Contractors who clear silt from culverts, tanks and ponds now drain them first or send divers in. They need a remote-controlled, tracked underwater dredging robot that loosens the silt and pumps it ashore. Each is built to order for one customer, who must be able to get wearing parts quickly.

It works from the customer's 22 kW shore station, which gives 85 L/min up to 140 bar and 70 L/min at 160 bar, with 24 V. The 60 m umbilical ends in ISO 16028 couplings: DN25 pressure, DN25 return, DN19 drain. The delivery hose has Storz 75-B ends. Bottoms are soft silt with stones, and access is often a narrow opening.

The maker is a small steel fabricator with two fitters. No single tool or pattern may cost over €8,000. Build cost should stay under €30,000, without station and umbilical.

| Target | Value |
|---|---|
| Volume | 30 a year |
| Length, any working position | 2,000 mm at most |
| Width | 700 mm at most |
| Height on the floor, without delivery hose | 750 mm at most |
| Mass | 500 kg at most |
| Load carried on top | 1,000 kg |
| Depth | 30 m, IP68 |
| Ambient | −20 to 60 °C, outdoors, wet |
| Travel speed, not dredging | 2 km/h |
| Lane cleared in one pass | 500 mm at least |
| Digging edge, from the tracks' footing | 75 mm below to 350 mm above |
| Silt lifted with the digging end | 50 kg |
| Slurry of 1.2 t/m³ | 50 m³/h at 20 m head |
| Pump | tight at 2.5 bar, passes 38 mm solids |

## Design

## What 30 m and a 700 mm opening ask

Water at 30 m presses with 0.3 MPa. On a lid of 520 × 785 mm that is 122 kN, twelve times the 9.8 kN carried on top, so depth sizes the body. The carried load sizes the running gear: with a machine of about 450 kg, 1,450 kg × 9.81 = 14.2 kN stands on the tracks.

| Choice | Option | At the brief's limits | Verdict |
|---|---|---|---|
| Running gear | four wheels, 150 × 100 mm contact each | 74 kPa unladen | sinks |
| | two belts, 150 × 792 mm | 19 kPa | chosen |
| Auger drive | motor on the hood's end | 638 + 157 = 795 mm wide | too wide |
| | upright motor and central gearbox | motor's top near 535 mm | chosen |
| Pump | ahead of the valves, in the body | 1,735 + 299 = 2,034 mm long | too long |
| | on the lifting head | short, rigid suction | chosen |
| Valve room | filled with oil | up to 70 L to spill | loses |
| | dry, sealed steel | must bear 0.3 MPa | chosen |

## Keeping the valve room dry and light

The 6 mm S355 lid rests on three ribs. Its widest clear bay is 219 mm: 0.3 × 219² / (2 × 6²) = 200 MPa as a clamped strip. Without ribs the 430 mm span would need 12 mm for the same stress, and 19 kg more in the lid alone.

Eighteen M8 bolts enter blind threads, so none opens the room. The 8 mm gasket is squeezed to 6 mm against a keeper on its dry side. A relief valve vents the room, and a float switch reports oil or water.

## Tracks that turn under load

A laden turn on the spot is the worst case for the drives. With friction of 0.7, the turning moment is 0.7 × 14.2 kN × 0.792 m / 4 = 1.97 kN m. Over tracks 462 mm apart, at an effective radius of 126 mm, that is 540 N m a sprocket, plus about 90 for rolling. Each travel drive is rated at 800 N m and peaks at 1,000.

Eleven teeth at 72 mm pitch and 42 rpm give 2.0 km/h. The cost aim decides for small-excavator travel drives, complete with gears, bearings and valves, over drives of our own.

If one roller axle takes a whole side's 7.1 kN, each wheel puts 3.55 kN on it, 28 mm outside its bearing: 127 MPa in the 20 mm axle. A jammed belt pulls its idler with 2 × 1,000 / 0.126 = 16 kN, so the idlers run on taper rollers.

## Lifting the head

Two 50/25 cylinders raise the head by pulling. The shortest lever, at the bottom of travel, is 61 mm. The head needs about 118 kg × 9.81 × 0.38 m + 50 kg × 9.81 × 0.51 m = 690 N m when level, and under 800 at any angle, as the lip is never more than 0.63 m ahead of the pivot; the rated 2,200 N m takes 18 kN a cylinder, or 122 bar on the rod side. The relief setting of 160 bar pushes with 31.4 kN, which puts 100 MPa on the M16 bolt at the rod's eye in double shear. Pilot-operated checks in the manifold hold the head when the supply stops; a burst hose between them and a cylinder would still let it drop. Each cylinder therefore has a hose-rupture valve built into its rod-end port, where it raises no hose; it stays open until oil rushes out, so the manifold's reliefs still guard the cylinder. That it shuts with cold oil and an empty head has to be tested.

## Feeding silt without choking the pump

Two flights of opposite hand, 200 mm across, feed inward. At 200 rpm each sweeps 62 m³/h when full, so together they outrun the pump. The motor gives 130 N m and is relieved at 150; the gearbox bears 170. A jam on one half loads its 10 mm cross bolt in shear with 150 / 0.025 = 6 kN, or 76 MPa.

A liner 4 mm behind the flights carries 24 holes of 36 × 20 mm, which the flights wipe each turn. At 50 m³/h the water passes them at 0.8 m/s.

Plain lip seals on an air-filled gearbox would face the full 3 bar. The gearbox is therefore filled with oil, and a bought compensator keeps that oil just above the water's pressure.

## The pump against its motor

The duty takes 1,200 × 9.81 × 20 × 50/3,600 / 0.5 = 6.5 kW, or 28 N m at 2,200 rpm. After estimated line losses the 25 mL motor has 125 bar: 25 mL × 12.5 MPa / 2π × 0.88 = 44 N m, or 39 with cold oil. The shaft runs in paired 7207 B bearings.

The 190 mm impeller is semi-open, so shims restore its gap as the vanes wear. From the edge of its cap to the edge of the inlet is √(30² + 24²) = 38.4 mm, so a 38 mm stone gets in, until 1 mm more of shim leaves 37.8.

## Materials and making at 30 a year

| Pieces | Material | Process and what it asks |
|---|---|---|
| Frames, floor, lid, walls, ribs | S355 | laser; flat pieces |
| Hood shell and liner | S355 | laser, then rolling; flat legs |
| Body sides | S235 | laser and brake; inside radius 5 mm |
| Arms, cheeks, end plates, beams | S235 | laser |
| Lid bars, rails, column | S235 | sawn; bar threads cut after welding |
| Flights | S355 | laser-cut rings, pressed to pitch |
| Sprockets | C45 | cut, milled, teeth hardened |
| Rollers, housings, axles, seal plate | C45 | turned |
| Idlers | ductile iron | sand cast, turned |
| Pump casing | cast iron | sand cast with draft, milled |
| Impeller | 42CrMo4 | cast, turned, hardened |
| Wear plate | 450 HB steel | laser, ground on both faces |
| Pump shaft, pivot sleeves, seal collars | 420 stainless | turned, hardened, ground |

Bought: belts, travel drives, cylinders, hydraulic motors, gearbox, compensator, bearings, seals, valves, manifold and couplings. The farm-type gearbox also serves the cost aim.

## Hoses through the walls

Pressure, return, drain and cable enter at the rear. Pressure is a plug and return a socket, so they cannot be swapped. Nine hoses leave through the front wall and four through the floor, all on welded unions. The two pump loops bend at 70 mm radius and clear the wall through the whole lift. A relief valve protects the motor cases if the drain is shut off.

## Building and servicing it

1. Weld undercarriage, body and head; machine the auger bridge in line, leak-test and paint.
2. Fit drives, wheels and belts, then bolt the body on.
3. Fit manifold, driver box, hose ends and valves.
4. Fill the gearbox, fit the auger, then its motor; tighten the end bearings last.
5. Bolt the pump to its throat, pin the head and cylinders, and run the hoses.
6. Close the lid and test under vacuum, then under water.

With its hoses off, four bolts free the pump from above. Eighteen open the valve room. Belts, seals and bearings are catalogue sizes; impellers, wear plates and auger halves are ours, so we have to stock them for quick delivery.

## Check against the brief

| Target | Verdict |
|---|---|
| Volume, tool limit | only sand patterns and a press form for the flights; not costed: quotes for each, and the two fitters' hours, are still to be got |
| Length | met: about 1,735 mm, head part raised |
| Width | met: 632 mm over the roller axles, and 676 over the end bearings' bolts |
| Height | met with the head level, about 665 mm over the hose loops; missed with it fully raised, about 820 mm over the auger's hoses; a lift stopped at the 350 mm asked would still leave about 770, so we ask the buyer whether 750 may count for the level head only |
| Mass | estimated at about 450 kg; to be weighed |
| 1,000 kg on top | not yet shown: 127 MPa in a roller axle with the load straight down, but it turns, so fatigue and the side load of laden turns have to be worked out, then tested |
| 30 m, IP68 | lid at 200 MPa, floor at 0.3 × 260² / (2 × 6²) = 282 in its front bay, of S355's 355; the floor's front seam to be calculated, sealing to be tested |
| −20 to 60 °C | to be tested |
| 2 km/h | met by calculation, with the pump off |
| Lane | not shown: the flights reach over 508 mm, but 126 in the middle is bare; a hood that ends at the arms, 572 mm inside, would hold flights over only 458, so it goes 25 mm past them on each side, to 622; to be tested, bare middle included |
| Digging edge | met: 90 mm below, about 420 above |
| 50 kg of silt | met: under 800 N m needed at any angle, 2,200 rated |
| 50 m³/h at 20 m | torque suffices; head and flow to be tested |
| 2.5 bar, 38 mm | both to be tested; the inlet leaves 38.4 mm, which shrinks with shims, so the impeller's cap must be thinner; the grille's holes are 36 × 20 mm, so we ask the buyer whether 38 mm is meant for the pump alone |
| Station, umbilical, delivery hose | met: the stated couplings; dredging takes 80 L/min, which the station gives up to about 147 bar |
| €30,000 | not costed, so the parts list has to be priced; bought drives and gearbox, and flat welded plate, serve it |

Weak spots still open:

- The gearbox leaves about 126 mm in the middle without flights; it needs a plough or blades in front.
- The hood, 622 mm inside, covers the belts' 612, but the outer 52 mm of each belt runs beyond the flights' reach, so scrapers have to turn that silt inward.
- A long, thin stone can slip through the grille end-on; smaller holes have to be tried.
- The belts have no recoil spring; one has to be added, or the idlers' axles and jack screws proven for the 16 kN of a jam.
- The auger's hoses run exposed in front of the hood and need a guard.

The model that follows still stands above 750 mm with its head raised. No robot is released until the buyer has accepted that height; if he doesn't, the auger's motor and hoses have to sit lower, and the lift has to stop sooner.

design.py (build123d, millimetres) builds the pieces and their assembly, and ends with product, the parts list, where each made piece names the folder of its shop programs. Its other words: bodies: what moves as one, the first standing still; joins: how the copies of a body hold; joints: a tree, each at 0 in the pose drawn; loops: pins that close a linkage; couples: gears, screws, belts and cables; rolls: how it runs on the floor; cables: drawn only; order: each copy with the way it comes from, and how far; show: about six seconds of the product at work; along: threaded on before the wire is fixed; digs: goes into the ground; carries: the load of its use; yearly: how many are made in a year; spec: the ratings, loads, sizes and flows of such a product; drives: what moves each axis; tools: tool points with their payload; tolerances: datums, sizes and fits that matter, by piece. Part 1 of 5:

FILE: design.py
"""Tracked underwater dredging robot: a sealed valve body on two rubber tracks, with a lifting head that carries a cross auger and a slurry pump."""
import functools
import math
from collections import namedtuple
from math import asin, cos, degrees, dist, pi, radians, sin, sqrt, tan

from build123d import *


SIDES = (-1, 1)  # right, left
THIN, PLATE, STOUT, THICK = 6, 8, 10, 12  # steel plate
FIT_UP = 0.15  # gap round a piece that is let in and welded
CLEAR = {3: 3.4, 4: 4.5, 6: 6.6, 8: 9, 10: 11, 12: 13.5, 14: 15.5, 16: 16.5}  # bolt holes
PITCH = {3: 0.5, 4: 0.7, 5: 0.8, 6: 1, 8: 1.25, 10: 1.5, 12: 1.75, 14: 2, 16: 2}

# Tracks: rubber, 150 x 72 x 33
TRACK_X, TRACK_W, TRACK_LINKS, SPROCKET_TEETH = 231, 150, 33, 11
WHEEL_R, CARCASS, LUG_H = 118, 16, 14
HORN_GAP, HORN_W, HORN_H = 26, 12, 20
WHEEL_Z = WHEEL_R + CARCASS + LUG_H
IDLER_Y, WHEELBASE = -122, 792
SPROCKET_Y = IDLER_Y + WHEELBASE
SPROCKET_T, TOOTH_R, TOOTH_ROOT, TOOTH_TIP = 20, 133, 30, 14
DRIVE_SPIGOT, DRIVE_PCD, DRIVE_BOLTS, DRIVE_FLANGE, DRIVE_FLANGE_T = 140, 160, 8, 180, 16  # travel drive of a 1 t excavator
DRIVE_X, DRIVE_PLATE_R, DRIVE_LENGTH = 180, 98, 150
DRIVE_PORTS, DRIVE_PORT_H, DRIVE_BLOCK_W, DRIVE_DRAIN = (98, 132), 52, 84, 104

# Track frames
FRAME_GAP, FRAME_LOW, FRAME_TOP, FRAME_END, FRAME_BOX, FRAME_NOSE_Y, FRAME_NOSE_R = 54, 54, 240, 520, 25, -142, 45
FRAME_HALF = FRAME_GAP / 2 + PLATE
GUIDE_W, GUIDE_H, GUIDE_GAP, GUIDE_FROM, GUIDE_TO, GUIDE_MITRE = 20, 30, 3, 10, 560, 55  # a bar between the horns of each run, 3 off the belt and 3 off each horn
GUIDE_BACK = WHEEL_R - GUIDE_GAP - GUIDE_H  # above and below the wheels' axes: 13 from the horns' tips
HANGER_YS, HANGER_LENGTH = (75, 281), 50
TAKE_UP, SLACKEN, AXLE_D, AXLE_THREAD = 45, 30, 20, 16  # the idler goes back 30 to let the horns pass
SLIDER_H, SLIDER_NOSE, SLIDER_TAIL, SLIDER_LIP, BEND_R = 76, 34, 70, 44, 8
JACK_Y, JACK_W, JACK_LUG, JACK_LENGTH = -12, 22, 40, 80
TUBE_W, TUBE_H, TUBE_WALL = 100, 60, 6  # 180 clear of the ground
TUBE_YS = (80, FRAME_END - TUBE_W / 2)
END_PLATE_X, GUSSET = 120, 48
BEARER_H, BEARER_W, BEARER_T, BEARER_X, BEARER_FROM, BEARER_LENGTH, SOCKET_HOLE = 65, 45, 8, 145, -50, 640, 23
RAIL_W, BAR_T, RAIL_X, RAIL_HOLES = 40, 20, 125, (25, 230, 410, 615)

# Rollers run on ball bearings 6204, idlers on taper rollers 30204 (28 kN each at rest; a jammed track puts 16 kN on the pair); the hubs are packed with grease for life
# The water presses each lip seal against a shoulder (425 N at 30 m); in front of it a V-ring, whose lip runs on a stainless shield, keeps the silt out
WHEEL_BEARING, WHEEL_SEAL = (20, 47, 14), (30, 52, 6)
SEAL_BACK, SEAL_NOSE, SHIELD_D, SHIELD_T, SHIELD_GAP = 1, 58, 72, 1.5, 0.5  # the shoulder lies 1 in front of the bearing; the V-ring is stretched over the hub's nose
END_PLAY = 0.04
TAPER_BORE = 20  # bore
TAPER_OD = 47  # outside diameter
TAPER_T = 15.25  # width in all, back to back
TAPER_B = 14  # width of the inner ring
TAPER_CW = 12  # width of the outer ring
TAPER_RI = 1  # inner ring: corner radius at the back, smallest
TAPER_RO = 1.0  # outer ring: corner radius at the back, smallest
TAPER_ROLLER = 6.3  # roller diameter, middle
TAPER_N = 14  # rollers
TAPER_ANGLE = 13.134  # outer raceway from the axis
TAPER_LEAN = 11.067  # roller axis from the shaft's axis
TAPER_APEX = -77.809  # height where the cones meet
TAPER_S = 87.262  # from there to the roller's middle
COLLAR_LENGTH, COLLAR_BORE, COLLAR_GROOVE = 8, AXLE_D + 0.15, (23.2, 2.65)  # the groove squeezes an O-ring 20 x 2 by a fifth
WHEEL_SEAT, WHEEL_SEAL_SEAT = WHEEL_BEARING[1] - 0.02, WHEEL_SEAL[1] - 0.02  # N7
ROLLER_YS, ROLLER_R, ROLLER_IN, ROLLER_OUT, ROLLER_HUB, ROLLER_BOSS, ROLLER_COLLAR = (150, 412), 65, 51, 71, 61, 70, 40
ROLLER_Z = WHEEL_Z - WHEEL_R + ROLLER_R
HOUSING_D, HOUSING_FLANGE, HOUSING_PCD = 60, 104, 88
HOUSING_SEAT, HOUSING_FACE, HOUSING_HALF = ROLLER_COLLAR - WHEEL_BEARING[2] - 0.1, ROLLER_COLLAR + SEAL_BACK, ROLLER_COLLAR + COLLAR_LENGTH - SHIELD_GAP
IDLER_RIM, IDLER_RIM_R, IDLER_WEB, IDLER_HUB_D = 24, 106, 16, 68
IDLER_CONE = FRAME_GAP / 2 - SHIELD_T - COLLAR_LENGTH  # the back of each cone
IDLER_HALF = IDLER_CONE + COLLAR_LENGTH - SHIELD_GAP
IDLER_SEAT = IDLER_CONE - TAPER_T - END_PLAY / 2

# Body
BODY_HALF, BODY_TOP, BODY_REAR, DECK_HALF, CHAMFER_ANGLE, SIDE_T = 303, 486, 772, 263, 35, 5
BODY_LOW = FRAME_TOP + BEARER_H + BAR_T
FLOOR_Z = BODY_LOW + THIN
CHAMFER_H = (BODY_HALF - DECK_HALF) * tan(radians(CHAMFER_ANGLE))
WALL_LEAN, WALL_LOW, WALL_PROUD = 40, 329, 2
LID_HALF, LID_FRONT, LID_REAR, LID_Z = 260, -20, 765, 488
GASKET_T, GASKET_W, STOP_T, STOP_W, KEEPER_W = 8, 8, THIN, 21, 8  # the lid squeezes the gasket by a quarter, in a groove 13 wide between stop frame and keeper
BAR_TOP = LID_Z - STOP_T
LID_PITCH_X, LID_PITCH_Y = 122, 149
LID_BOLTS = [(i * LID_PITCH_X, k * LID_PITCH_Y) for k in range(6) for i in range(-2, 3) if abs(i) == 2 or k in (0, 5)]
BAR_W, BAR_HALF, BAR_FRONT, BAR_REAR, BLIND_DEPTH = 50, 265, -21, BODY_REAR - THIN, 16
# Sides and front wall butt against the bars' outer faces, 4 and 6 below their tops, so that each seam is an open V that is welded from outside; the rear wall stands 4 proud for a fillet.
WALL_TOP, SEAM_LAND = 480, 8  # the stop frame keeps so far from the seams, and their beads stay as welded
WALL_Y = BAR_FRONT - THIN * cos(radians(WALL_LEAN))
RIB_YS, RIB_WINDOWS, RIB_SILL, RIB_HEAD, LIMBER_X, LIMBER_R = (120, 335, 560), ((-64, 64), (82, 208), (-208, -82)), 12, 32, 235, 10
DRAIN_X, GROMMET_HOLE = 253, 24
HULL_RELIEF, RELIEF_THREAD, RELIEF_BORE, BILGE, BILGE_BOSS = (-100, 430), 26, 18, (0, 596), (30, 14)
SOCKET_THREAD, SOCKET_BOSS, RELIEF_BOSS, WALL_BOSS_H, WALL_BOSS_STEP = 16, 36, 50, 10, 4  # stainless bosses in the rear wall, whose faces take the fittings' O-rings
EYE_R, EYE_HOLE, FRONT_EYE, REAR_EYE, REAR_EYE_X = 25, 26, (-54, 516), (800, 437), 277

# Lift
PIVOT, CYLINDER_PIN, ROD_PIN = (-249, 374), (-124, 484), (-740, 364)
LIFT_RANGE = (-11.5, 40.5)  # from one end of the stroke to the other
CYLINDER_X, CHEEK_GAP, ARM_GAP, CHEEK_EAR_R, CHEEK_NOSE_R, CHEEK_THROAT = 258, 32, 56, 28, 30, 444
ARM_TAIL_R, ARM_EAR_R, ARM_WAIST, ARM_HEEL = 28, 30, (-520, 365), (-540, 188)
ARM_SLOT, ARM_SLOT_W = ((-442, 310), (-507, 297)), 20
ARM_TIE, CHEEK_TIE, TIE_H = (-301, 368), (-180, 400), 44
PIN_BOLT, SLEEVE_D, SLEEVE_PLAY, BUSH_D, BUSH_GRIP, BUSH_LENGTH, BOSS_D = 16, 25, 0.25, 30, 0.05, 20, 42  # the play lets a sleeve lean a quarter of a degree in its bushes
CYLINDER_D, CYLINDER_BORE, ROD_D, CYLINDER_EYE, CYLINDER_EYE_W = 58, 50, 25, 48, 31
BARREL_FROM, BARREL_TO, CYLINDER_PORTS, CYLINDER_PORT_H = 37, 335, (54, 298), 38
GLAND_SEAM, WIPER_D, BARREL_PORT_D, BARREL_PORT_BLEND = 8, 34, 25, 2
CYLINDER_LENGTH = dist(CYLINDER_PIN, ROD_PIN)
STROKE, STROKE_LEFT = 100, 15

# Hood
HOOD_HALF = CYLINDER_X + ARM_GAP / 2 + 25  # past the arms, so that the flights clear the lane and the hood covers the belts
HOOD_CENTRE, HOOD_R, HOOD_FLARE, HOOD_FRONT, SHELL_T = (-586, 165), 112, 15, -757, 4
HOOD_FLANK = (HOOD_CENTRE[0] - HOOD_FRONT + HOOD_R * sin(radians(HOOD_FLARE))) / cos(radians(HOOD_FLARE))
LIP_BAR, LIP_BAR_BACK = (582, 50), 60
LINER_R, LINER_ARC = 104, 33  # a trough 4 behind the flights, so many degrees above and below their axis
GRILLE, GRILLE_BAR, GRILLE_HOLES, GRILLE_X = (36, 20), 6, (3, 4), 130  # across and round: a field of holes, smaller than what the pump passes, behind each flight
BEAM_HALF = CYLINDER_X - ARM_GAP / 2 - PLATE
BEAM_TOP, BEAM_GAP, SEAT_W, SEAT_RECESS, DECK_W, DECK_HOLES = 368, 106, 140, 7, 80, (52, 76)
COLUMN_D, COLUMN_WALL, FOOT, FOOT_BOLTS = 80, 5, (116, 90), (92, 52)
# Beams, seat, column and foot are welded into a bridge, and then faced and bored in line: motor and gearbox stand within 0.05 of each other, where their coupling allows 0.25
FACED_T, REGISTER_PLAY, SIGHT_HOLE = 11, 0.05, 20

# Auger
AUGER = (-659, HOOD_CENTRE[1])
AUGER_R, AUGER_PITCH, FLIGHT_T, FLIGHT_TURN, FLIGHT_X, FLIGHT_START = 100, 175, 4, 381, 66, 261
AUGER_D, AUGER_FROM, AUGER_TO, CROSS_BOLT_X, CROSS_BOLT_ANGLE, CROSS_HOLE = 50, 56, HOOD_HALF - 4, 86, 131, 10.1
UCF_SIDE, UCF_BOLTS, UCF_T, UCF_SEAT, UCF_MIDDLE, UCF_RIM = 143, 111, 18, 90, 22, 62.5  # flange bearing unit UCF210
SHAFT_D, KEY_W, KEY_TOP = 25, 8, 15.5  # shaft ends with a DIN 6885 key
GEARBOX, GEARBOX_TOP, GEARBOX_SPIGOT, GEARBOX_SHOULDER = (80, 82, 90), 86, 60, 54  # holds mitre gears of 65 pitch diameter: 260 MPa in a tooth at 150 N m
COMPENSATOR_BOSS, OIL_WAY = (56, 8), 6  # a faced boss on the gearbox's back, with a G1/2 port (ISO 1179-1) into its oil room
COMPENSATOR, COMPENSATOR_HEX = (58, 44), (60, 10)  # across and long
WATER_HOLES, WATER_HOLE, WATER_HOLE_Z = 8, 6, 36  # round the compensator's spring room
FILLER_CAP = (8, 5)  # spanner and height of the cap on its filling valve
COUPLING_D, COUPLING_BOSS, COUPLING_HUB, COUPLING_GAP, COUPLING_SCREW, JAWS = 65, 48, 56, 20, 12, 4  # jaw coupling size 28
SAE_SPIGOT, SAE_PILOT, SAE_BOLTS, ORBITAL_FLANGE_T, ORBITAL_D, ORBITAL_H = 82.5, 6.35, 106.4, 16, 100, 157  # SAE A two-bolt flange
ORBITAL_PORTS, ORBITAL_FACE = ((-10, 80), (18, 54)), 50

# Slurry pump: its own z is the shaft, from the face of the wear plate; its -y is the front
PUMP_AT, PUMP_LEAN = (-30, -461, 257), 45
VOLUTE_R, VOLUTE_STEP, VOLUTE_H, VOLUTE_WALL, VOLUTE_ROOF, VOLUTE_NOSE, DRAFT = 127, 15, 104, 15, 12, (115, 54), 1.5
VOLUTE_FRONT = VOLUTE_R + 2.5 * VOLUTE_STEP
# An O-ring in the casing's rim, inside the bolts, seals on the ground wear plate, and another in the throat's flange; each is squeezed by 22% and fills 81% of its groove
RIM_W, RIM_H, RIM_FLARE, RIM_GROOVE, WEAR_T = 22, 6, 25, 16, 9.5
JOINT_CORD, JOINT_GROOVE, THROAT_O_RING = 4, (5, 3.1), 105
OUTLET, OUTLET_TOP, ELBOW_R, ELBOW_D, ELBOW_BORE, OUTLET_D = (178, -110), 177, 104, 98, 72, 108
OUTLET_SEAT, OUTLET_DEPTH, GRUB_DEPTH, GRUB_ANGLES = 84, 26, 8, (0, 100, 200)  # an adaptor under set screws in place of a pipe thread in the casing
PIPE_THREAD, PIPE_PITCH, ADAPTOR_R, ADAPTOR_FLANGE, ADAPTOR_TOP, LOCK_GROOVE = 87.9, 2.309, 58, 8, 30, 2.5  # G3 (ISO 228)
NECK_W, NECK_TOP, NECK_CLOCK = 94, 150, -20
MOTOR_SPIGOT, MOTOR_SPIGOT_H, MOTOR_PCD, MOTOR_FLANGE_T, MOTOR_H = 80, 7, 103, 12, 136  # ISO 3019-2 flange 80 B4
MOTOR_PORTS, MOTOR_SHAFT = ((-14, -19), (-14, 19)), 20
MOTOR_O_RING, O_RING_SEAT = (MOTOR_SPIGOT, 2), (85.4, 1.55)
PUMP_BEARING, PUMP_SEAT, PUMP_GRIP = (35, 72, 17), 100, 0.01  # two 7207 B back to back on k5: 20,000 h under 2.5 kN of thrust and 0.6 kN across the impeller
LOCK_NUT, LOCK_PITCH, NUT_Z = (52, 8), 1.5, PUMP_SEAT + 2 * PUMP_BEARING[2]  # KM7
SEAL_SHAFT, SEAL_HEAD, SEAL_SEAT, SEAL_POCKET, SHAFT_HOLE = 28, (49, 15), (52, 9), 68, 40  # mechanical seal
OIL_SEAL, OIL_R, OIL_WALL, OIL_PLUG_R = (42, 55, 7), 65, 17, 59  # a chamber of 0.15 L between the mechanical seal and a lip seal; it takes 0.12 L of oil, and air for the oil to swell into
OIL_SEAL_STOP, OIL_SEAL_BOSS = (51, 2), 68  # bore and thickness of the shoulder behind the lip seal, which takes 445 N at 30 m and clears the bearing's inner ring
OIL_SEAL_Z = PUMP_SEAT - OIL_SEAL_STOP[1]
OIL_SEAL_MOUTH = OIL_SEAL_Z - OIL_SEAL[2] - 1
SEAL_PLATE_D, SEAL_PLATE_T, SEAL_REGISTER, SEAL_SPIGOT_H, SEAL_PLATE_PCD = 168, 8, 136, 9, 150  # closes the oil chamber and carries the mechanical seal's seat
PLATE_O_RING, PLATE_GROOVE = (131, 3), (4, 2.5)
PUMP_SHAFT_TOP, SOCKET_DEPTH, SOCKET_KEYWAY, PUMP_KEY = NECK_TOP - MOTOR_SPIGOT_H - 0.5, 40, 30, (6, 22)
IMPELLER_R, IMPELLER_GAP, IMPELLER_BACK, SHROUD_T, VANES, VANE_T = 95, 1, 58, 8, 3, 10
BACK_VANES, BACK_VANE_H, BACK_VANE_R, BACK_GAP, SHIM_T = 6, 6, 80, 2, 1
HUB_D, HUB_LOW, HUB_BORE, INLET_D, IMPELLER_CAP = 42, 30, 22, 90, (30, 6)
SHROUD_BACK, SEAL_LOW = IMPELLER_BACK - BACK_VANE_H, IMPELLER_BACK + SHIM_T
NECK_LOW, OIL_LOW = SEAL_LOW + SEAL_HEAD[1], IMPELLER_BACK + BACK_GAP + SEAL_PLATE_T
THROAT, THROAT_FLANGE, EAR_R, EAR_W = (100, 90), (140, 130), 14, 50

# Valves and electrics
BANK_Y, BANK, STATIONS, BANK_STUDS = 450, (420, 80, 72), (-184, -116, -32, 32, 116), (148, 104)  # lift, auger, right track, left track, pump
BANK_HALF, BANK_MAIN = ((18, 28), (48, 50), (98, 50), (138, 28), (172, 50), (196, 28)), (150, 50)  # ports on each side of the middle, staggered to leave a spanner room
LOCK_Z, LOCK_THREAD, LOCK_STEM, GALLERY_D = 16, 20, (16, 58), 6
GALLERY_YS = (-16, 22)  # cap ends, rod ends
LINE_RELIEF_X, LINE_RELIEF_STEM, LINE_RELIEF_CAP = (STATIONS[1] + STATIONS[2]) / 2, 30, (18, 30)
POPPET_THREAD, POPPET_STEM = 33, (28, 44)  # the pump's valve
FOOT_T, VALVE_H, VALVE_LENGTH, STUD_COLLAR = 10, 76, 200, (11, 3.5)
BOX_AT, BOX, BOX_WALL, BOX_STUDS, BOX_SCREWS, GLAND_Z, GLAND_LENGTH = (-40, 698), (170, 110, 52), 3, 196, (156, 96), 32, 18
BOARD, BOARD_T, BOARD_Z, BOARD_HOLES = (136, 76), 1.6, 10, (126, 66)
VALVE_TERMINALS, SUPPLY_TERMINAL, PROBE_TERMINAL = [(x, -30) for x in (-48, -24, 0, 24, 48)], (60, 14), (60, -10)
PROBE_AT, PROBE_H, CONNECTOR = (200, 600), 30, (175, 435)

# Compact wire-braid hoses for 210 bar, which bend to radii of 45, 50, 70 and 95: outside, swivel thread (ISO 8434-1 L), its pitch, spanner, nut length, ferrule diameter and length, port thread (G), its pitch
Hose = namedtuple("Hose", "d thread pitch spanner nut ferrule grip port port_pitch")
HOSES = {8: Hose(16, 16, 1.5, 19, 16, 20, 32, 13.2, 1.337), 10: Hose(19, 18, 1.5, 22, 17, 24, 36, 16.7, 1.337),
         12: Hose(20, 22, 1.5, 27, 18, 28, 38, 21, 1.814), 19: Hose(29, 30, 2, 36, 20, 36, 44, 26.4, 1.814)}
UNION_RIM, ENGAGED, ADAPTOR, NECK, PORT_DEPTH, NIPPLE_RIM = 15, 10, 11, 3, 14, 7
UPPER_ROW, LOWER_ROW = 458, 408
WALL_UNIONS = {"right cap": (8, -189, LOWER_ROW), "right rod": (8, -189, UPPER_ROW), "auger A": (10, -84, UPPER_ROW), "auger B": (10, -84, LOWER_ROW),
               "pump A": (12, 0, UPPER_ROW), "pump B": (12, 0, LOWER_ROW), "left cap": (8, 158, UPPER_ROW), "left rod": (8, 158, LOWER_ROW), "drain": (8, 103, 385)}
FLOOR_UNIONS = [(10, x, 170) for x in (-48, -16, 16, 48)]
REAR_UNIONS = {"pressure": (19, -182, 385), "return": (19, 116, 385), "drain": (8, 235, 378)}
QUICK = {19: (46, 86), 25: (55, 100)}  # the umbilical's couplings: diameter, and height over their swivel


def polar(r, angle, centre=(0, 0)):
    return centre[0] + r * cos(radians(angle)), centre[1] + r * sin(radians(angle))


def ring(d, count, start=0):
    return [polar(d / 2, start + 360 * k / count) for k in range(count)]


def corners(w, h, y=0):
    return [(i * w / 2, y + k * h / 2) for i in SIDES for k in SIDES]


def wall_y(z):
    """The outer face of the leaning front wall."""
    return WALL_Y - (WALL_TOP - z) * tan(radians(WALL_LEAN))


def down_wall(z):
    return (z - WALL_TOP) / cos(radians(WALL_LEAN))


def hood_top(y):
    return HOOD_CENTRE[1] + HOOD_R / cos(radians(HOOD_FLARE)) + (HOOD_CENTRE[0] - y) * tan(radians(HOOD_FLARE))


def union_d(dn):
    return HOSES[dn].thread + 2


def half_section(*points):
    """A sketch of (radius, height) points, to revolve about z."""
    with BuildSketch(Plane.XZ) as section:
        Polygon(*points, align=None)
    return section.sketch


def sleeve_section(bore, outside, length, edge=0.5):
    a, b = bore / 2, outside / 2
    return half_section((a + edge, 0), (b - edge, 0), (b, edge), (b, length - edge), (b - edge, length), (a + edge, length), (a, length - edge), (a, edge))


def disc(d, z=0, at=((0, 0),)):
    with BuildSketch(Plane.XY.offset(z)) as discs:
        with Locations(*at):
            Circle(d / 2)
    return discs.sketch


def hexagon(spanner, z=0, at=((0, 0),)):
    with BuildSketch(Plane.XY.offset(z)) as hexagons:
        with Locations(*at):
            RegularPolygon(spanner / 2, 6, major_radius=False)
    return hexagons.sketch


def about(sketch, origin):
    """A side view, moved so that origin becomes the piece's own."""
    return sketch.moved(Location((-origin[0], -origin[1])))


def flat_bar(w, h, t):
    with BuildPart() as bar:
        with BuildSketch():
            Rectangle(w, h)
        extrude(amount=t)
    return bar.part


# ---------------------------------------------------------------- Undercarriage

HOUSING_SCREWS = ring(HOUSING_PCD, 3, 90)
DRIVE_SCREWS = ring(DRIVE_PCD, DRIVE_BOLTS, 180 / DRIVE_BOLTS)
FRAME_TAPPED = [(y - IDLER_Y + u, ROLLER_Z - WHEEL_Z + v) for y in ROLLER_YS for u, v in HOUSING_SCREWS]


def frame_outline():
    nose = (FRAME_NOSE_Y, WHEEL_Z)
    with BuildSketch() as outline:
        with BuildLine():
            Polyline(polar(FRAME_NOSE_R, 110, nose), (-15, FRAME_TOP), (FRAME_END, FRAME_TOP), (FRAME_END, FRAME_LOW), (-10, FRAME_LOW), polar(FRAME_NOSE_R, 250, nose))
            ThreePointArc(polar(FRAME_NOSE_R, 250, nose), polar(FRAME_NOSE_R, 180, nose), polar(FRAME_NOSE_R, 110, nose))
        make_face()
        with Locations((IDLER_Y + SLACKEN - TAKE_UP / 2, WHEEL_Z)):
            SlotCenterToCenter(TAKE_UP, AXLE_D + 0.5, mode=Mode.SUBTRACT)
        with Locations(*[(y, ROLLER_Z) for y in ROLLER_YS]):
            Circle(HOUSING_D / 2 + 0.3, mode=Mode.SUBTRACT)
    return about(outline.sketch, (IDLER_Y, WHEEL_Z))


def make_outer_frame_plate():
    with BuildPart() as plate:
        extrude(frame_outline(), amount=PLATE, dir=(0, 0, 1))
    return plate.part


def make_inner_frame_plate():
    with BuildPart() as plate:
        extrude(frame_outline(), amount=PLATE, dir=(0, 0, 1))
        extrude(disc(8, at=FRAME_TAPPED), amount=PLATE, mode=Mode.SUBTRACT)  # M8, for the roller housings
    return plate.part


def make_frame_top():
    return flat_bar(FRAME_GAP, FRAME_END - FRAME_BOX, PLATE)


def make_frame_end():
    """x = 0 is the middle of the track; the guides pass through its notches."""
    with BuildPart() as plate:
        with BuildSketch():
            with Locations((FRAME_HALF, FRAME_LOW - WHEEL_Z)):
                Rectangle(TRACK_X + FRAME_HALF - END_PLATE_X, FRAME_TOP - FRAME_LOW, align=(Align.MAX, Align.MIN))
            with Locations(*[(0, s * (GUIDE_BACK + GUIDE_H / 2)) for s in SIDES]):
                Rectangle(FRAME_GAP, GUIDE_H, mode=Mode.SUBTRACT)
        extrude(amount=THICK)
    return plate.part


def make_guide_hanger():
    return flat_bar(FRAME_GAP, HANGER_LENGTH, PLATE)


def make_track_guide():
    """Keeps a run of the belt in line and off the frame; z = 0 is its welded back, and both ends are ramps."""
    half, ramp = (GUIDE_TO - GUIDE_FROM) / 2, GUIDE_H * tan(radians(GUIDE_MITRE))
    with BuildPart() as guide:
        with BuildSketch(Plane.YZ):
            Polygon((-half, 0), (half, 0), (half - ramp, GUIDE_H), (ramp - half, GUIDE_H), align=None)
        extrude(amount=GUIDE_W / 2, both=True)
    return guide.part


def make_drive_plate():
    foot = FRAME_END + THICK - SPROCKET_Y
    with BuildPart() as plate:
        with BuildSketch():
            with BuildLine():
                Polyline((0, DRIVE_PLATE_R), (foot, FRAME_TOP - WHEEL_Z), (foot, WHEEL_Z - FRAME_TOP), (0, -DRIVE_PLATE_R))
                ThreePointArc((0, -DRIVE_PLATE_R), (DRIVE_PLATE_R, 0), (0, DRIVE_PLATE_R))
            make_face()
            Circle(DRIVE_SPIGOT / 2 + 0.2, mode=Mode.SUBTRACT)
        extrude(amount=THICK)
        extrude(disc(CLEAR[10], at=DRIVE_SCREWS), amount=THICK, mode=Mode.SUBTRACT)
    return plate.part


def make_gusset():
    with BuildPart() as gusset:
        with BuildSketch():
            Polygon((0, 0), (GUSSET, 0), (GUSSET, 6), (6, GUSSET), (0, GUSSET), align=None)
        extrude(amount=PLATE)
    return gusset.part


def make_cross_tube():
    with BuildPart() as tube:
        with BuildSketch():
            RectangleRounded(TUBE_W, TUBE_H, 2 * TUBE_WALL)
            RectangleRounded(TUBE_W - 2 * TUBE_WALL, TUBE_H - 2 * TUBE_WALL, TUBE_WALL, mode=Mode.SUBTRACT)
        extrude(amount=TRACK_X - FRAME_HALF, both=True)
        with BuildSketch(Plane.XZ):
            Circle(3)  # vent and drain
        extrude(amount=TUBE_H, mode=Mode.SUBTRACT)
    return tube.part


def make_bearer():
    """A channel that carries the body: its back lies at y = 0, and its upper flange on +x."""
    with BuildPart() as bearer:
        with BuildSketch():
            Rectangle(BEARER_H, BEARER_W, align=(Align.CENTER, Align.MIN))
            with Locations((0, BEARER_T)):
                Rectangle(BEARER_H - 2 * BEARER_T, BEARER_W, align=(Align.CENTER, Align.MIN), mode=Mode.SUBTRACT)
        extrude(amount=BEARER_LENGTH)
        for d, way in ((CLEAR[10], 1), (SOCKET_HOLE, -1)):  # the bolts above, a way for the socket below
            with BuildSketch(Plane.YZ):
                with Locations(*[(BEARER_X - RAIL_X, s) for s in RAIL_HOLES]):
                    Circle(d / 2)
            extrude(amount=way * BEARER_H, mode=Mode.SUBTRACT)
    return bearer.part


def make_jack_lug():
    with BuildPart() as lug:
        with BuildSketch():
            with Locations((-JACK_W, 0)):
                Rectangle(JACK_LUG, JACK_LUG, align=(Align.MIN, Align.CENTER))
        extrude(amount=THICK)
        extrude(disc(12), amount=THICK, mode=Mode.SUBTRACT)  # M12
    return lug.part


def make_slider():
    """Carries one end of the idler's axle; the jack screw bears on its lip."""
    with BuildPart() as slider:
        with BuildSketch(Plane.XZ) as section:
            Polygon((-SLIDER_NOSE, 0), (SLIDER_TAIL, 0), (SLIDER_TAIL, SLIDER_LIP), (SLIDER_TAIL - PLATE, SLIDER_LIP), (SLIDER_TAIL - PLATE, PLATE), (-SLIDER_NOSE, PLATE), align=None)
            fillet(section.vertices().sort_by_distance((SLIDER_TAIL, 0, 0))[0], BEND_R + PLATE)
            fillet(section.vertices().sort_by_distance((SLIDER_TAIL - PLATE, PLATE, 0))[0], BEND_R)
        extrude(amount=SLIDER_H / 2, both=True)
        extrude(disc(AXLE_D + 0.4), amount=PLATE, mode=Mode.SUBTRACT)
    return slider.part


def sprocket_outline():
    with BuildSketch() as outline:
        Circle(WHEEL_R)
        with PolarLocations(0, SPROCKET_TEETH):
            Polygon((WHEEL_R - 2, -TOOTH_ROOT / 2), (TOOTH_R, -TOOTH_TIP / 2), (TOOTH_R, TOOTH_TIP / 2), (WHEEL_R - 2, TOOTH_ROOT / 2), align=None)
        fillet(outline.vertices(), 5)
    return outline.sketch


def make_sprocket():
    with BuildPart() as sprocket:
        extrude(sprocket_outline(), amount=SPROCKET_T)
        extrude(disc(DRIVE_SPIGOT + 0.1), amount=SPROCKET_T, mode=Mode.SUBTRACT)
        extrude(disc(CLEAR[10], at=DRIVE_SCREWS), amount=SPROCKET_T, mode=Mode.SUBTRACT)
    return sprocket.part


def idler_section(bore, stock=0):
    """Half the wheel, from its middle plane; the cast faces lean for the draft."""
    lean, hub = tan(radians(3)), IDLER_HUB_D / 2
    return [(bore / 2, IDLER_HALF + stock), (hub - stock * lean, IDLER_HALF + stock), (hub + (IDLER_HALF - IDLER_WEB / 2 - 4) * lean, IDLER_WEB / 2 + 4), (hub + 5, IDLER_WEB / 2),
            (IDLER_RIM_R - (IDLER_RIM - IDLER_WEB) / 2, IDLER_WEB / 2), (IDLER_RIM_R + stock, IDLER_RIM / 2 + stock)]


def hub_bore(collar, seat):
    """From a hub's face inward: the lip seal's seat and shoulder, then the bearing's. collar: where the collar begins."""
    end, back, seal, race = collar + COLLAR_LENGTH - SHIELD_GAP, collar + SEAL_BACK, WHEEL_SEAL_SEAT / 2, WHEEL_SEAT / 2
    return [(seal + 0.7, end), (seal, end - 0.7), (seal, back), (race + 0.5, back), (race, back - 0.5), (race, seat), (race - 3, seat)]


def hub_nose(collar):
    """From a hub's face outward: the V-ring's seat."""
    end, r = collar + COLLAR_LENGTH - SHIELD_GAP, SEAL_NOSE / 2
    return [(r - 0.5, end), (r, end - 0.5), (r, collar + SEAL_BACK)]


def make_idler():
    _, (hub, _), *web = idler_section(0)
    back = IDLER_CONE + SEAL_BACK
    half = [*reversed(hub_bore(IDLER_CONE, IDLER_SEAT)), *hub_nose(IDLER_CONE), (hub + (IDLER_HALF - back) * tan(radians(3)), back), *web, (WHEEL_R - 2, IDLER_RIM / 2), (WHEEL_R, IDLER_RIM / 2 - 2)]
    with BuildPart() as idler:
        revolve(half_section(*half, *[(r, -z) for r, z in reversed(half)]), Axis.Z)
    return idler.part


def axle_end(shoulder, length=26):
    """From the shoulder to the tip: a relief and the thread for the nut."""
    r, root = AXLE_THREAD / 2, AXLE_THREAD / 2 - 1.5
    return [(AXLE_D / 2, shoulder - 0.5), (AXLE_D / 2 - 0.5, shoulder), (root, shoulder), (root, shoulder + 4), (r, shoulder + 4), (r, shoulder + length - 1.5), (root, shoulder + length), (0, shoulder + length)]


IDLER_SHOULDER, ROLLER_SHOULDER = FRAME_HALF + PLATE - 2, ROLLER_HUB - 2


def make_idler_axle():
    half = axle_end(IDLER_SHOULDER)
    with BuildPart() as axle:
        revolve(half_section(*half, *[(r, -z) for r, z in reversed(half)]), Axis.Z)
    return axle.part


IDLER_SPACER = 2 * (IDLER_CONE - WHEEL_BEARING[2])


def make_idler_spacer():
    """Faced to suit at assembly, so that the clamped cones keep their end play."""
    with BuildPart() as spacer:
        revolve(sleeve_section(AXLE_D + 0.25, 27, IDLER_SPACER), Axis.Z)
    return spacer.part


def make_wheel_collar():
    """The lip seal runs on its hard, ground outside; the O-ring in its bore closes the way along the axle."""
    groove, w = COLLAR_GROOVE
    with BuildPart() as collar:
        revolve(sleeve_section(COLLAR_BORE, WHEEL_SEAL[0], COLLAR_LENGTH), Axis.Z)
        extrude(disc(groove, COLLAR_LENGTH / 2), amount=w / 2, both=True, mode=Mode.SUBTRACT)
    return collar.part


def make_seal_shield():
    """Clamped behind the collar; its bright face takes the V-ring's lip."""
    return make_ring(AXLE_D + 0.4, SHIELD_D, SHIELD_T)


def make_v_ring():
    """Type A, 54 in the bore and 9 long when free. It is drawn as fitted: stretched onto the nose, and 7 long, with its lip 0.3 into the shield."""
    r = SEAL_NOSE / 2
    with BuildPart() as v_ring:
        revolve(half_section((r, 0), (r + 3.5, 0), (r + 5, 3.8), (r + 1.5, 4.2), (r + 5.7, 6.5), (r + 5.4, 7.3), (r, 5.4)), Axis.Z)
    return v_ring.part


def make_roller_housing():
    r, flange = HOUSING_D / 2, HOUSING_FLANGE / 2
    end = [*reversed(hub_bore(ROLLER_COLLAR, HOUSING_SEAT)), *hub_nose(ROLLER_COLLAR)]
    with BuildPart() as housing:
        revolve(half_section(*reversed(end), *[(a, -z) for a, z in end], (flange - 0.5, -HOUSING_FACE), (flange, 0.5 - HOUSING_FACE), (flange, -FRAME_HALF),
                             (r, -FRAME_HALF), (r, HOUSING_FACE - 0.3), (r - 0.3, HOUSING_FACE)), Axis.Z)
        extrude(disc(CLEAR[8], -HOUSING_FACE, HOUSING_SCREWS), amount=HOUSING_FACE - FRAME_HALF, mode=Mode.SUBTRACT)
    return housing.part


def make_roller_axle():
    half = [(13, HOUSING_SEAT + 0.1), (AXLE_D / 2, HOUSING_SEAT + 0.1), *axle_end(ROLLER_SHOULDER)]
    with BuildPart() as axle:
        revolve(half_section(*half, *[(r, -z) for r, z in reversed(half)]), Axis.Z)
    return axle.part


ROLLER_NOSE = ROLLER_COLLAR + COLLAR_LENGTH + SHIELD_T


def make_roller():
    """A dished wheel; its hub clamps shield, collar and bearing. z = 0 is the middle of the track."""
    bore, hub, rim = AXLE_D / 2 + 0.025, ROLLER_BOSS / 2, ROLLER_R - 7
    with BuildPart() as roller:
        revolve(half_section((bore + 0.5, ROLLER_NOSE), (hub - 1, ROLLER_NOSE), (hub, ROLLER_NOSE + 1), (hub, ROLLER_IN),
                             (ROLLER_R - 2, ROLLER_IN), (ROLLER_R, ROLLER_IN + 2), (ROLLER_R, ROLLER_OUT - 2), (ROLLER_R - 2, ROLLER_OUT), (rim, ROLLER_OUT), (rim - ROLLER_OUT + ROLLER_HUB, ROLLER_HUB),
                             (bore + 0.5, ROLLER_HUB), (bore, ROLLER_HUB - 0.5), (bore, ROLLER_NOSE + 0.5)), Axis.Z)
    return roller.part


def on_track(links):
    """The place so many pitches round from the back of the sprocket: z points out of the carcass, x along it."""
    bend = 2 * WHEELBASE / (TRACK_LINKS - SPROCKET_TEETH) * SPROCKET_TEETH / 4
    s = links % TRACK_LINKS * 2 * WHEELBASE / (TRACK_LINKS - SPROCKET_TEETH)
    run = min(max(s - bend, 0), WHEELBASE), min(max(s - 3 * bend - WHEELBASE, 0), WHEELBASE)
    angle = (s - sum(run)) * 90 / bend
    return Plane((*polar(WHEEL_R, angle, (run[1] - run[0], 0)), 0), (*polar(1, angle + 90), 0), (*polar(1, angle), 0)).location


def track_block(foot, top, low, high, shift=0):
    with BuildPart() as block:
        with BuildSketch(Plane.XY.offset(low)):
            Rectangle(*foot)
        with BuildSketch(Plane.XY.offset(high)):
            with Locations((0, shift)):
                Rectangle(*top)
        loft(ruled=True)
    return block.part


def make_track():
    lug_w = (TRACK_W - HORN_GAP) / 2 - 1
    with BuildPart() as track:
        with BuildSketch():
            with Locations((-WHEELBASE / 2, 0)):
                SlotCenterToCenter(WHEELBASE, 2 * (WHEEL_R + CARCASS))
                SlotCenterToCenter(WHEELBASE, 2 * WHEEL_R, mode=Mode.SUBTRACT)
        extrude(amount=TRACK_W / 2, both=True)
        chamfer(track.edges().filter_by(Plane.XY).filter_by(lambda e: abs(e.center().Z) > 1), 2)
        for s in SIDES:
            with Locations(*[on_track(k + 0.5 + s / 4) * Pos(0, s * (HORN_GAP + lug_w) / 2) for k in range(TRACK_LINKS)]):
                add(track_block((48, lug_w), (18, lug_w - 12), CARCASS - 3, CARCASS + LUG_H, -3 * s))  # staggered lugs
            with Locations(*[on_track(k + 0.5) * Pos(0, s * (HORN_GAP + HORN_W) / 2) for k in range(TRACK_LINKS)]):
                add(track_block((30, HORN_W), (16, HORN_W - 4), 2, -HORN_H, s))  # guide horns of the embedded bars
        with Locations(*[on_track(k) * Pos(0, 0, CARCASS / 2) for k in range(TRACK_LINKS)]):
            Box(38, HORN_GAP - 2, 2 * CARCASS, mode=Mode.SUBTRACT)  # sprocket holes
    return track.part


HUB_FACE = TRACK_X - SPROCKET_T / 2 - DRIVE_X
DRIVE_DRAINS = [Plane((s * DRIVE_BLOCK_W / 2, 0, -DRIVE_DRAIN), z_dir=(s, 0, 0)) for s in SIDES]


def make_drive_case():
    """z = 0 is the mounting face; the piston motor and its valve block lie on -z, with the main ports on +y and a case drain on each side."""
    with BuildPart() as case:
        revolve(half_section((0, -84), (58, -84), (66, -76), (66, -THICK - 4), (DRIVE_SPIGOT / 2, -THICK), (DRIVE_SPIGOT / 2, 0), (DRIVE_FLANGE / 2, 0), (DRIVE_FLANGE / 2, DRIVE_FLANGE_T),
                             (70, DRIVE_FLANGE_T), (70, HUB_FACE - DRIVE_FLANGE_T - 0.5), (40, HUB_FACE - DRIVE_FLANGE_T - 0.5), (40, 70), (0, 70)), Axis.Z)
        with BuildSketch(Plane.XY.offset(-DRIVE_LENGTH)):
            RectangleRounded(DRIVE_BLOCK_W, 2 * DRIVE_PORT_H, 14)
        extrude(amount=DRIVE_LENGTH - 84)
        extrude(disc(10, at=DRIVE_SCREWS), amount=DRIVE_FLANGE_T, mode=Mode.SUBTRACT)
        with BuildSketch(Plane.XZ.offset(-DRIVE_PORT_H)):
            with Locations(*[(0, -z) for z in DRIVE_PORTS]):
                Circle(HOSES[10].port / 2)
        extrude(amount=PORT_DEPTH, mode=Mode.SUBTRACT)
        with BuildSketch(*DRIVE_DRAINS):
            Circle(HOSES[8].port / 2)
        extrude(amount=-PORT_DEPTH, mode=Mode.SUBTRACT)
    return case.part


def make_drive_hub():
    """The turning case of the planetary gear."""
    back = HUB_FACE - DRIVE_FLANGE_T
    with BuildPart() as hub:
        revolve(half_section((40.05, back), (DRIVE_FLANGE / 2, back), (DRIVE_FLANGE / 2, HUB_FACE), (DRIVE_SPIGOT / 2, HUB_FACE), (DRIVE_SPIGOT / 2, HUB_FACE + SPROCKET_T), (67, HUB_FACE + SPROCKET_T + 3),
                             (67, 98), (61, 104), (56, 104), (54, 101), (0, 101), (0, 70.3), (40.05, 70.3)), Axis.Z)
        extrude(hexagon(17, 101, ring(70, 2)), amount=6)  # oil plugs
        extrude(disc(10, back, DRIVE_SCREWS), amount=DRIVE_FLANGE_T, mode=Mode.SUBTRACT)
    return hub.part


# ---------------------------------------------------------------- Body

SIDE_SETBACK = 2 * SIDE_T * tan(radians(90 - CHAMFER_ANGLE) / 2)  # the inside radius is one thickness
SIDE_FLAT = BODY_TOP - BODY_LOW - 2 * (CHAMFER_H + SIDE_SETBACK)
SIDE_FLANGE = (BODY_HALF - DECK_HALF) / cos(radians(CHAMFER_ANGLE)) - SIDE_SETBACK
TOP_FLANGE, SIDE_TOP = SIDE_FLANGE - (BAR_HALF - LID_HALF) / cos(radians(CHAMFER_ANGLE)), BODY_TOP - (BAR_HALF - LID_HALF) * tan(radians(CHAMFER_ANGLE))
BODY_MIDDLE = (BODY_TOP + BODY_LOW) / 2
SIDE_FRONTS = [round(wall_y(z) - WALL_PROUD) for z in (WALL_LOW, BODY_LOW + CHAMFER_H - 3, BODY_MIDDLE + SIDE_FLAT / 2, SIDE_TOP)]


def make_left_side():
    """z = 0 is the outer face, x runs to the rear and y downward; the chamfers fold toward +z."""
    bottom, low, high, top = SIDE_FRONTS
    with BuildPart() as side:
        with BuildSketch():
            Polygon((high, -SIDE_FLAT / 2), (BODY_REAR, -SIDE_FLAT / 2), (BODY_REAR, SIDE_FLAT / 2), (low, SIDE_FLAT / 2), align=None)
        extrude(amount=SIDE_T)
        for way, root, tip, w in ((1, low, bottom, SIDE_FLANGE), (-1, high, top, TOP_FLANGE)):
            hinge = Axis((0, way * SIDE_FLAT / 2, 2 * SIDE_T), (way, 0, 0))
            with BuildSketch(Plane((0, way * SIDE_FLAT / 2, 0), (1, 0, 0), (0, -1, 0))):
                Polygon((root, 0), (BODY_REAR, 0), (BODY_REAR, SIDE_T), (root, SIDE_T), align=None)
            revolve(axis=hinge, revolution_arc=90 - CHAMFER_ANGLE)
            flange = Plane(Pos(0, way * SIDE_FLAT / 2, 2 * SIDE_T) * Rot(way * (90 - CHAMFER_ANGLE), 0, 0) * Pos(0, 0, -2 * SIDE_T))
            with BuildSketch(flange):
                Polygon((root, 0), (BODY_REAR, 0), (BODY_REAR, way * w), (tip, way * w), align=None)
            extrude(amount=SIDE_T, dir=flange.z_dir)
    return side.part


def make_right_side():
    with BuildPart() as side:
        add(make_left_side())
        mirror(about=Plane.XZ, mode=Mode.REPLACE)
    return side.part


def inside_section(low, high, lift=0, height=lambda z: z - BODY_MIDDLE):
    """What fits between the sides from low to high; lift raises the lower chamfers for a plate that leans."""
    x, slope = BODY_HALF - SIDE_T - FIT_UP, tan(radians(CHAMFER_ANGLE))
    inset = (SIDE_T + FIT_UP) / cos(radians(CHAMFER_ANGLE))
    drop = [inset + (at - DECK_HALF) * slope for at in (LID_HALF, x, BAR_HALF)]
    half = [(LID_HALF, low), (LID_HALF, max(BODY_LOW + lift + drop[0], low + 0.5)), (x, BODY_LOW + lift + drop[1]), (x, BODY_TOP - drop[1]), (BAR_HALF, BODY_TOP - drop[2]), (BAR_HALF, high)]
    with BuildSketch() as section:
        Polygon(*[(a, height(z)) for a, z in half], *[(-a, height(z)) for a, z in reversed(half)], align=None)
        fillet([v for v in section.vertices() if abs(v.X) > x - 1], 10)
    return section.sketch


def make_front_wall():
    """z = 0 is the inner face, and y = 0 the upper edge."""
    with BuildPart() as wall:
        with BuildSketch():
            add(inside_section(WALL_LOW, WALL_TOP, THIN * sin(radians(WALL_LEAN)), down_wall))
            for dn, x, z in WALL_UNIONS.values():
                with Locations((x, down_wall(z))):
                    Circle(union_d(dn) / 2 + FIT_UP, mode=Mode.SUBTRACT)
        extrude(amount=THIN)
    return wall.part


def make_rear_wall():
    with BuildPart() as wall:
        with BuildSketch():
            add(inside_section(BODY_LOW, BODY_TOP))
            for dn, x, z in REAR_UNIONS.values():
                with Locations((x, z - BODY_MIDDLE)):
                    Circle(union_d(dn) / 2 + FIT_UP, mode=Mode.SUBTRACT)
            for (x, z), d in ((CONNECTOR, SOCKET_BOSS), (HULL_RELIEF, RELIEF_BOSS)):
                with Locations((x, z - BODY_MIDDLE)):
                    Circle(d / 2 - WALL_BOSS_STEP + FIT_UP, mode=Mode.SUBTRACT)
        extrude(amount=THIN)
    return wall.part


def wall_boss(d, bore):
    """z = 0 lies on the wall; its face, Ra 0.8 and left bare, is finished after welding."""
    r, spigot, a = d / 2, d / 2 - WALL_BOSS_STEP, bore / 2
    with BuildPart() as boss:
        revolve(half_section((a, -THIN), (spigot - 0.5, -THIN), (spigot, 0.5 - THIN), (spigot, 0), (r, 0), (r, WALL_BOSS_H - 0.5), (r - 0.5, WALL_BOSS_H), (a, WALL_BOSS_H)), Axis.Z)
    return boss.part


def make_socket_boss():
    return wall_boss(SOCKET_BOSS, SOCKET_THREAD)  # M16 x 1.5


def make_relief_boss():
    return wall_boss(RELIEF_BOSS, RELIEF_THREAD)  # M26 x 1.5

def make_rib():
    """Props lid and floor against the water; the hoses run through its windows, and any leak under it to the float switch."""
    with BuildPart() as rib:
        with BuildSketch():
            add(inside_section(FLOOR_Z, LID_Z))
            with Locations(*[(s * BAR_HALF, BAR_TOP - BODY_MIDDLE) for s in SIDES]):
                Rectangle(2 * (BAR_W + FIT_UP), 2 * BAR_T, mode=Mode.SUBTRACT)
                Rectangle(2 * (BAR_W + STOP_T), 2 * STOP_T, mode=Mode.SUBTRACT)  # lets the keeper's seam run through
            for a, b in RIB_WINDOWS:
                with Locations(((a + b) / 2, FLOOR_Z + RIB_SILL - BODY_MIDDLE)):
                    RectangleRounded(b - a, BODY_TOP - RIB_HEAD - FLOOR_Z - RIB_SILL, 6, align=(Align.CENTER, Align.MIN), mode=Mode.SUBTRACT)
            with Locations(*[(s * LIMBER_X, FLOOR_Z - BODY_MIDDLE) for s in SIDES]):
                Circle(LIMBER_R, mode=Mode.SUBTRACT)
            with Locations((DRAIN_X, 0)):
                Circle(GROMMET_HOLE / 2, mode=Mode.SUBTRACT)
        extrude(amount=THIN)
    return rib.part


FLOOR_FRONT = wall_y(FLOOR_Z) + THIN / cos(radians(WALL_LEAN))


def make_floor():
    with BuildPart() as floor:
        with BuildSketch():
            with Locations((0, FLOOR_FRONT)):
                Rectangle(2 * LID_HALF, BAR_REAR - FLOOR_FRONT, align=(Align.CENTER, Align.MIN))
            for dn, x, y in FLOOR_UNIONS:
                with Locations((x, y)):
                    Circle(union_d(dn) / 2 + FIT_UP, mode=Mode.SUBTRACT)
            with Locations(BILGE):
                Circle(BILGE_BOSS[0] / 2 + FIT_UP, mode=Mode.SUBTRACT)
        extrude(amount=THIN)
    return floor.part


def make_bilge_boss():
    """Welded in flush with the floor; its port drains the body, and takes the vacuum test before a dive."""
    return make_ring(HOSES[8].port, *BILGE_BOSS)


def tapped_bar(w, length, d, holes):
    """Flat bar along y, with blind threads from its upper face at z = 0, so that no bolt opens the body."""
    with BuildPart() as bar:
        with BuildSketch():
            Rectangle(w, length, align=(Align.CENTER, Align.MIN))
        extrude(amount=-BAR_T)
        extrude(disc(d, at=holes), amount=-BLIND_DEPTH, mode=Mode.SUBTRACT)
    return bar.part


LONG_BAR_HOLES = [(2 * LID_PITCH_X - BAR_HALF + BAR_W / 2, k * LID_PITCH_Y - BAR_FRONT) for k in range(6)]
CROSS_BAR_HOLES = [(BAR_W / 2 + BAR_FRONT, BAR_HALF - BAR_W + k * LID_PITCH_X) for k in (-1, 0, 1)]


def make_long_lid_bar():
    return tapped_bar(BAR_W, BAR_REAR - BAR_FRONT, 8, LONG_BAR_HOLES)


def make_cross_lid_bar():
    return tapped_bar(BAR_W, 2 * (BAR_HALF - BAR_W), 8, CROSS_BAR_HOLES)


def make_body_rail():
    return tapped_bar(RAIL_W, BEARER_LENGTH, 10, [(0, s) for s in RAIL_HOLES])


def make_lid():
    with BuildPart() as lid:
        with BuildSketch():
            with Locations((0, LID_FRONT)):
                RectangleRounded(2 * LID_HALF, LID_REAR - LID_FRONT, 4, align=(Align.CENTER, Align.MIN))
        extrude(amount=THIN)
        extrude(disc(CLEAR[8], at=LID_BOLTS), amount=THIN, mode=Mode.SUBTRACT)
    return lid.part


def on_bars(inset, w, outer_r, inner_r):
    """A frame w wide, so far inside the outer edges of the lid's bars."""
    with BuildSketch() as frame:
        with Locations((0, (BAR_FRONT + BAR_REAR) / 2)):
            for less, r, mode in ((inset, outer_r, Mode.ADD), (inset + w, inner_r, Mode.SUBTRACT)):
                RectangleRounded(2 * (BAR_HALF - less), BAR_REAR - BAR_FRONT - 2 * less, r, mode=mode)
    return frame.sketch


def make_stop_frame():
    with BuildPart() as frame:
        extrude(on_bars(SEAM_LAND, STOP_W, 4, 10), amount=STOP_T)
        extrude(disc(CLEAR[8], at=LID_BOLTS), amount=STOP_T, mode=Mode.SUBTRACT)
    return frame.part


def make_gasket_keeper():
    """The groove's inner wall, welded to the bars along its inner edge; the water presses the gasket against it."""
    with BuildPart() as keeper:
        extrude(on_bars(BAR_W - KEEPER_W, KEEPER_W, 6, 3), amount=STOP_T)
    return keeper.part


def make_lid_gasket():
    """Lies round the keeper, inside the bolts, and spreads outward."""
    with BuildPart() as gasket:
        extrude(on_bars(BAR_W - KEEPER_W - 0.3 - GASKET_W, GASKET_W, GASKET_W + 6, 6), amount=GASKET_T)
    return gasket.part


def cheek_outline(eye):
    """Stands on the front wall and carries the arm's pivot and the cylinder's pin."""
    foot, head = PIVOT[1] - CHEEK_NOSE_R, BODY_TOP - (24 if eye else 12)  # the outer one clears the side's chamfers, the inner one the top seam
    front, crown = CYLINDER_PIN[0] - CHEEK_EAR_R, CYLINDER_PIN[1] + CHEEK_EAR_R
    with BuildSketch() as outline:
        with BuildLine():
            top = [(wall_y(head), head), polar(EYE_R, 0, FRONT_EYE), (FRONT_EYE[0], crown)] if eye else [(wall_y(head), head), (wall_y(head) - 8, head + 24)]
            Polyline((PIVOT[0], foot), (wall_y(foot + 4), foot + 4), *top, (CYLINDER_PIN[0], crown))
            CenterArc(CYLINDER_PIN, CHEEK_EAR_R, 90, 90)
            FilletPolyline((front, CYLINDER_PIN[1]), (front + 5, CHEEK_THROAT), polar(CHEEK_NOSE_R, 112, PIVOT), radius=12)
            CenterArc(PIVOT, CHEEK_NOSE_R, 112, 158)
        make_face()
        if eye:
            with Locations(FRONT_EYE):
                Circle(EYE_R)
                Circle(EYE_HOLE / 2, mode=Mode.SUBTRACT)
        with Locations(PIVOT):
            Circle(BOSS_D / 2 + FIT_UP, mode=Mode.SUBTRACT)
        with Locations(CYLINDER_PIN):
            Circle(CLEAR[PIN_BOLT] / 2, mode=Mode.SUBTRACT)
    return about(outline.sketch, PIVOT)


def make_outer_cheek():
    with BuildPart() as cheek:
        extrude(cheek_outline(True), amount=PLATE, dir=(0, 0, 1))
    return cheek.part


def make_inner_cheek():
    with BuildPart() as cheek:
        extrude(cheek_outline(False), amount=PLATE, dir=(0, 0, 1))
    return cheek.part


def make_cheek_tie():
    return flat_bar(CHEEK_GAP, TIE_H, PLATE)


def make_rear_eye():
    foot = BODY_REAR - REAR_EYE[0]
    with BuildPart() as eye:
        with BuildSketch():
            Circle(EYE_R)
            Polygon((0, EYE_R), (foot, EYE_R), (foot, -EYE_R), (0, -EYE_R), align=None)
            Circle(EYE_HOLE / 2, mode=Mode.SUBTRACT)
        extrude(amount=PLATE)
    return eye.part


# ---------------------------------------------------------------- Lift

BOSS_LENGTH = CHEEK_GAP + 2 * PLATE
BUSH_FLANGE = (ARM_GAP - BOSS_LENGTH) / 2 - 1


def make_pivot_boss():
    with BuildPart() as boss:
        revolve(sleeve_section(BUSH_D, BOSS_D, BOSS_LENGTH, 1), Axis.Z)
        with BuildSketch(Plane.XZ):
            with Locations((0, BOSS_LENGTH / 2)):
                Circle(3)  # M6, for the grease nipple between the bushes
        extrude(amount=BOSS_D, mode=Mode.SUBTRACT)
    return boss.part


def make_pivot_bush():
    """Its bore closes by the grip when it is pressed in."""
    bore, r = (SLEEVE_D + BUSH_GRIP) / 2, (BUSH_D + BUSH_GRIP) / 2
    with BuildPart() as bush:
        revolve(half_section((bore + 0.5, BUSH_FLANGE), (bore, BUSH_FLANGE - 0.5), (bore, 0.5 - BUSH_LENGTH), (bore + 0.5, -BUSH_LENGTH), (r - 0.5, -BUSH_LENGTH), (r, 0.5 - BUSH_LENGTH), (r, 0),
                             (19, 0), (19, BUSH_FLANGE - 0.5), (18.5, BUSH_FLANGE)), Axis.Z)
    return bush.part


def make_long_sleeve():
    """The pin that the bushes or the rod's eye turn on; its bolt clamps it between the arm plates."""
    with BuildPart() as sleeve:
        revolve(sleeve_section(CLEAR[PIN_BOLT], SLEEVE_D - SLEEVE_PLAY, ARM_GAP), Axis.Z)
    return sleeve.part


def make_short_sleeve():
    with BuildPart() as sleeve:
        revolve(sleeve_section(CLEAR[PIN_BOLT], SLEEVE_D - SLEEVE_PLAY, CHEEK_GAP), Axis.Z)
    return sleeve.part


SPACER_LENGTH = (ARM_GAP - CYLINDER_EYE_W) / 2 - 0.5


def make_eye_spacer():
    with BuildPart() as spacer:
        revolve(sleeve_section(SLEEVE_D + 0.25, 36, SPACER_LENGTH), Axis.Z)
    return spacer.part


# A stop sleeve fills the rest of the barrel. The rod-end port lies in the gland, which has room under the hose's stud for the hose-rupture valve
BORE_FROM = BARREL_FROM + 130
PISTON_LENGTH = 22
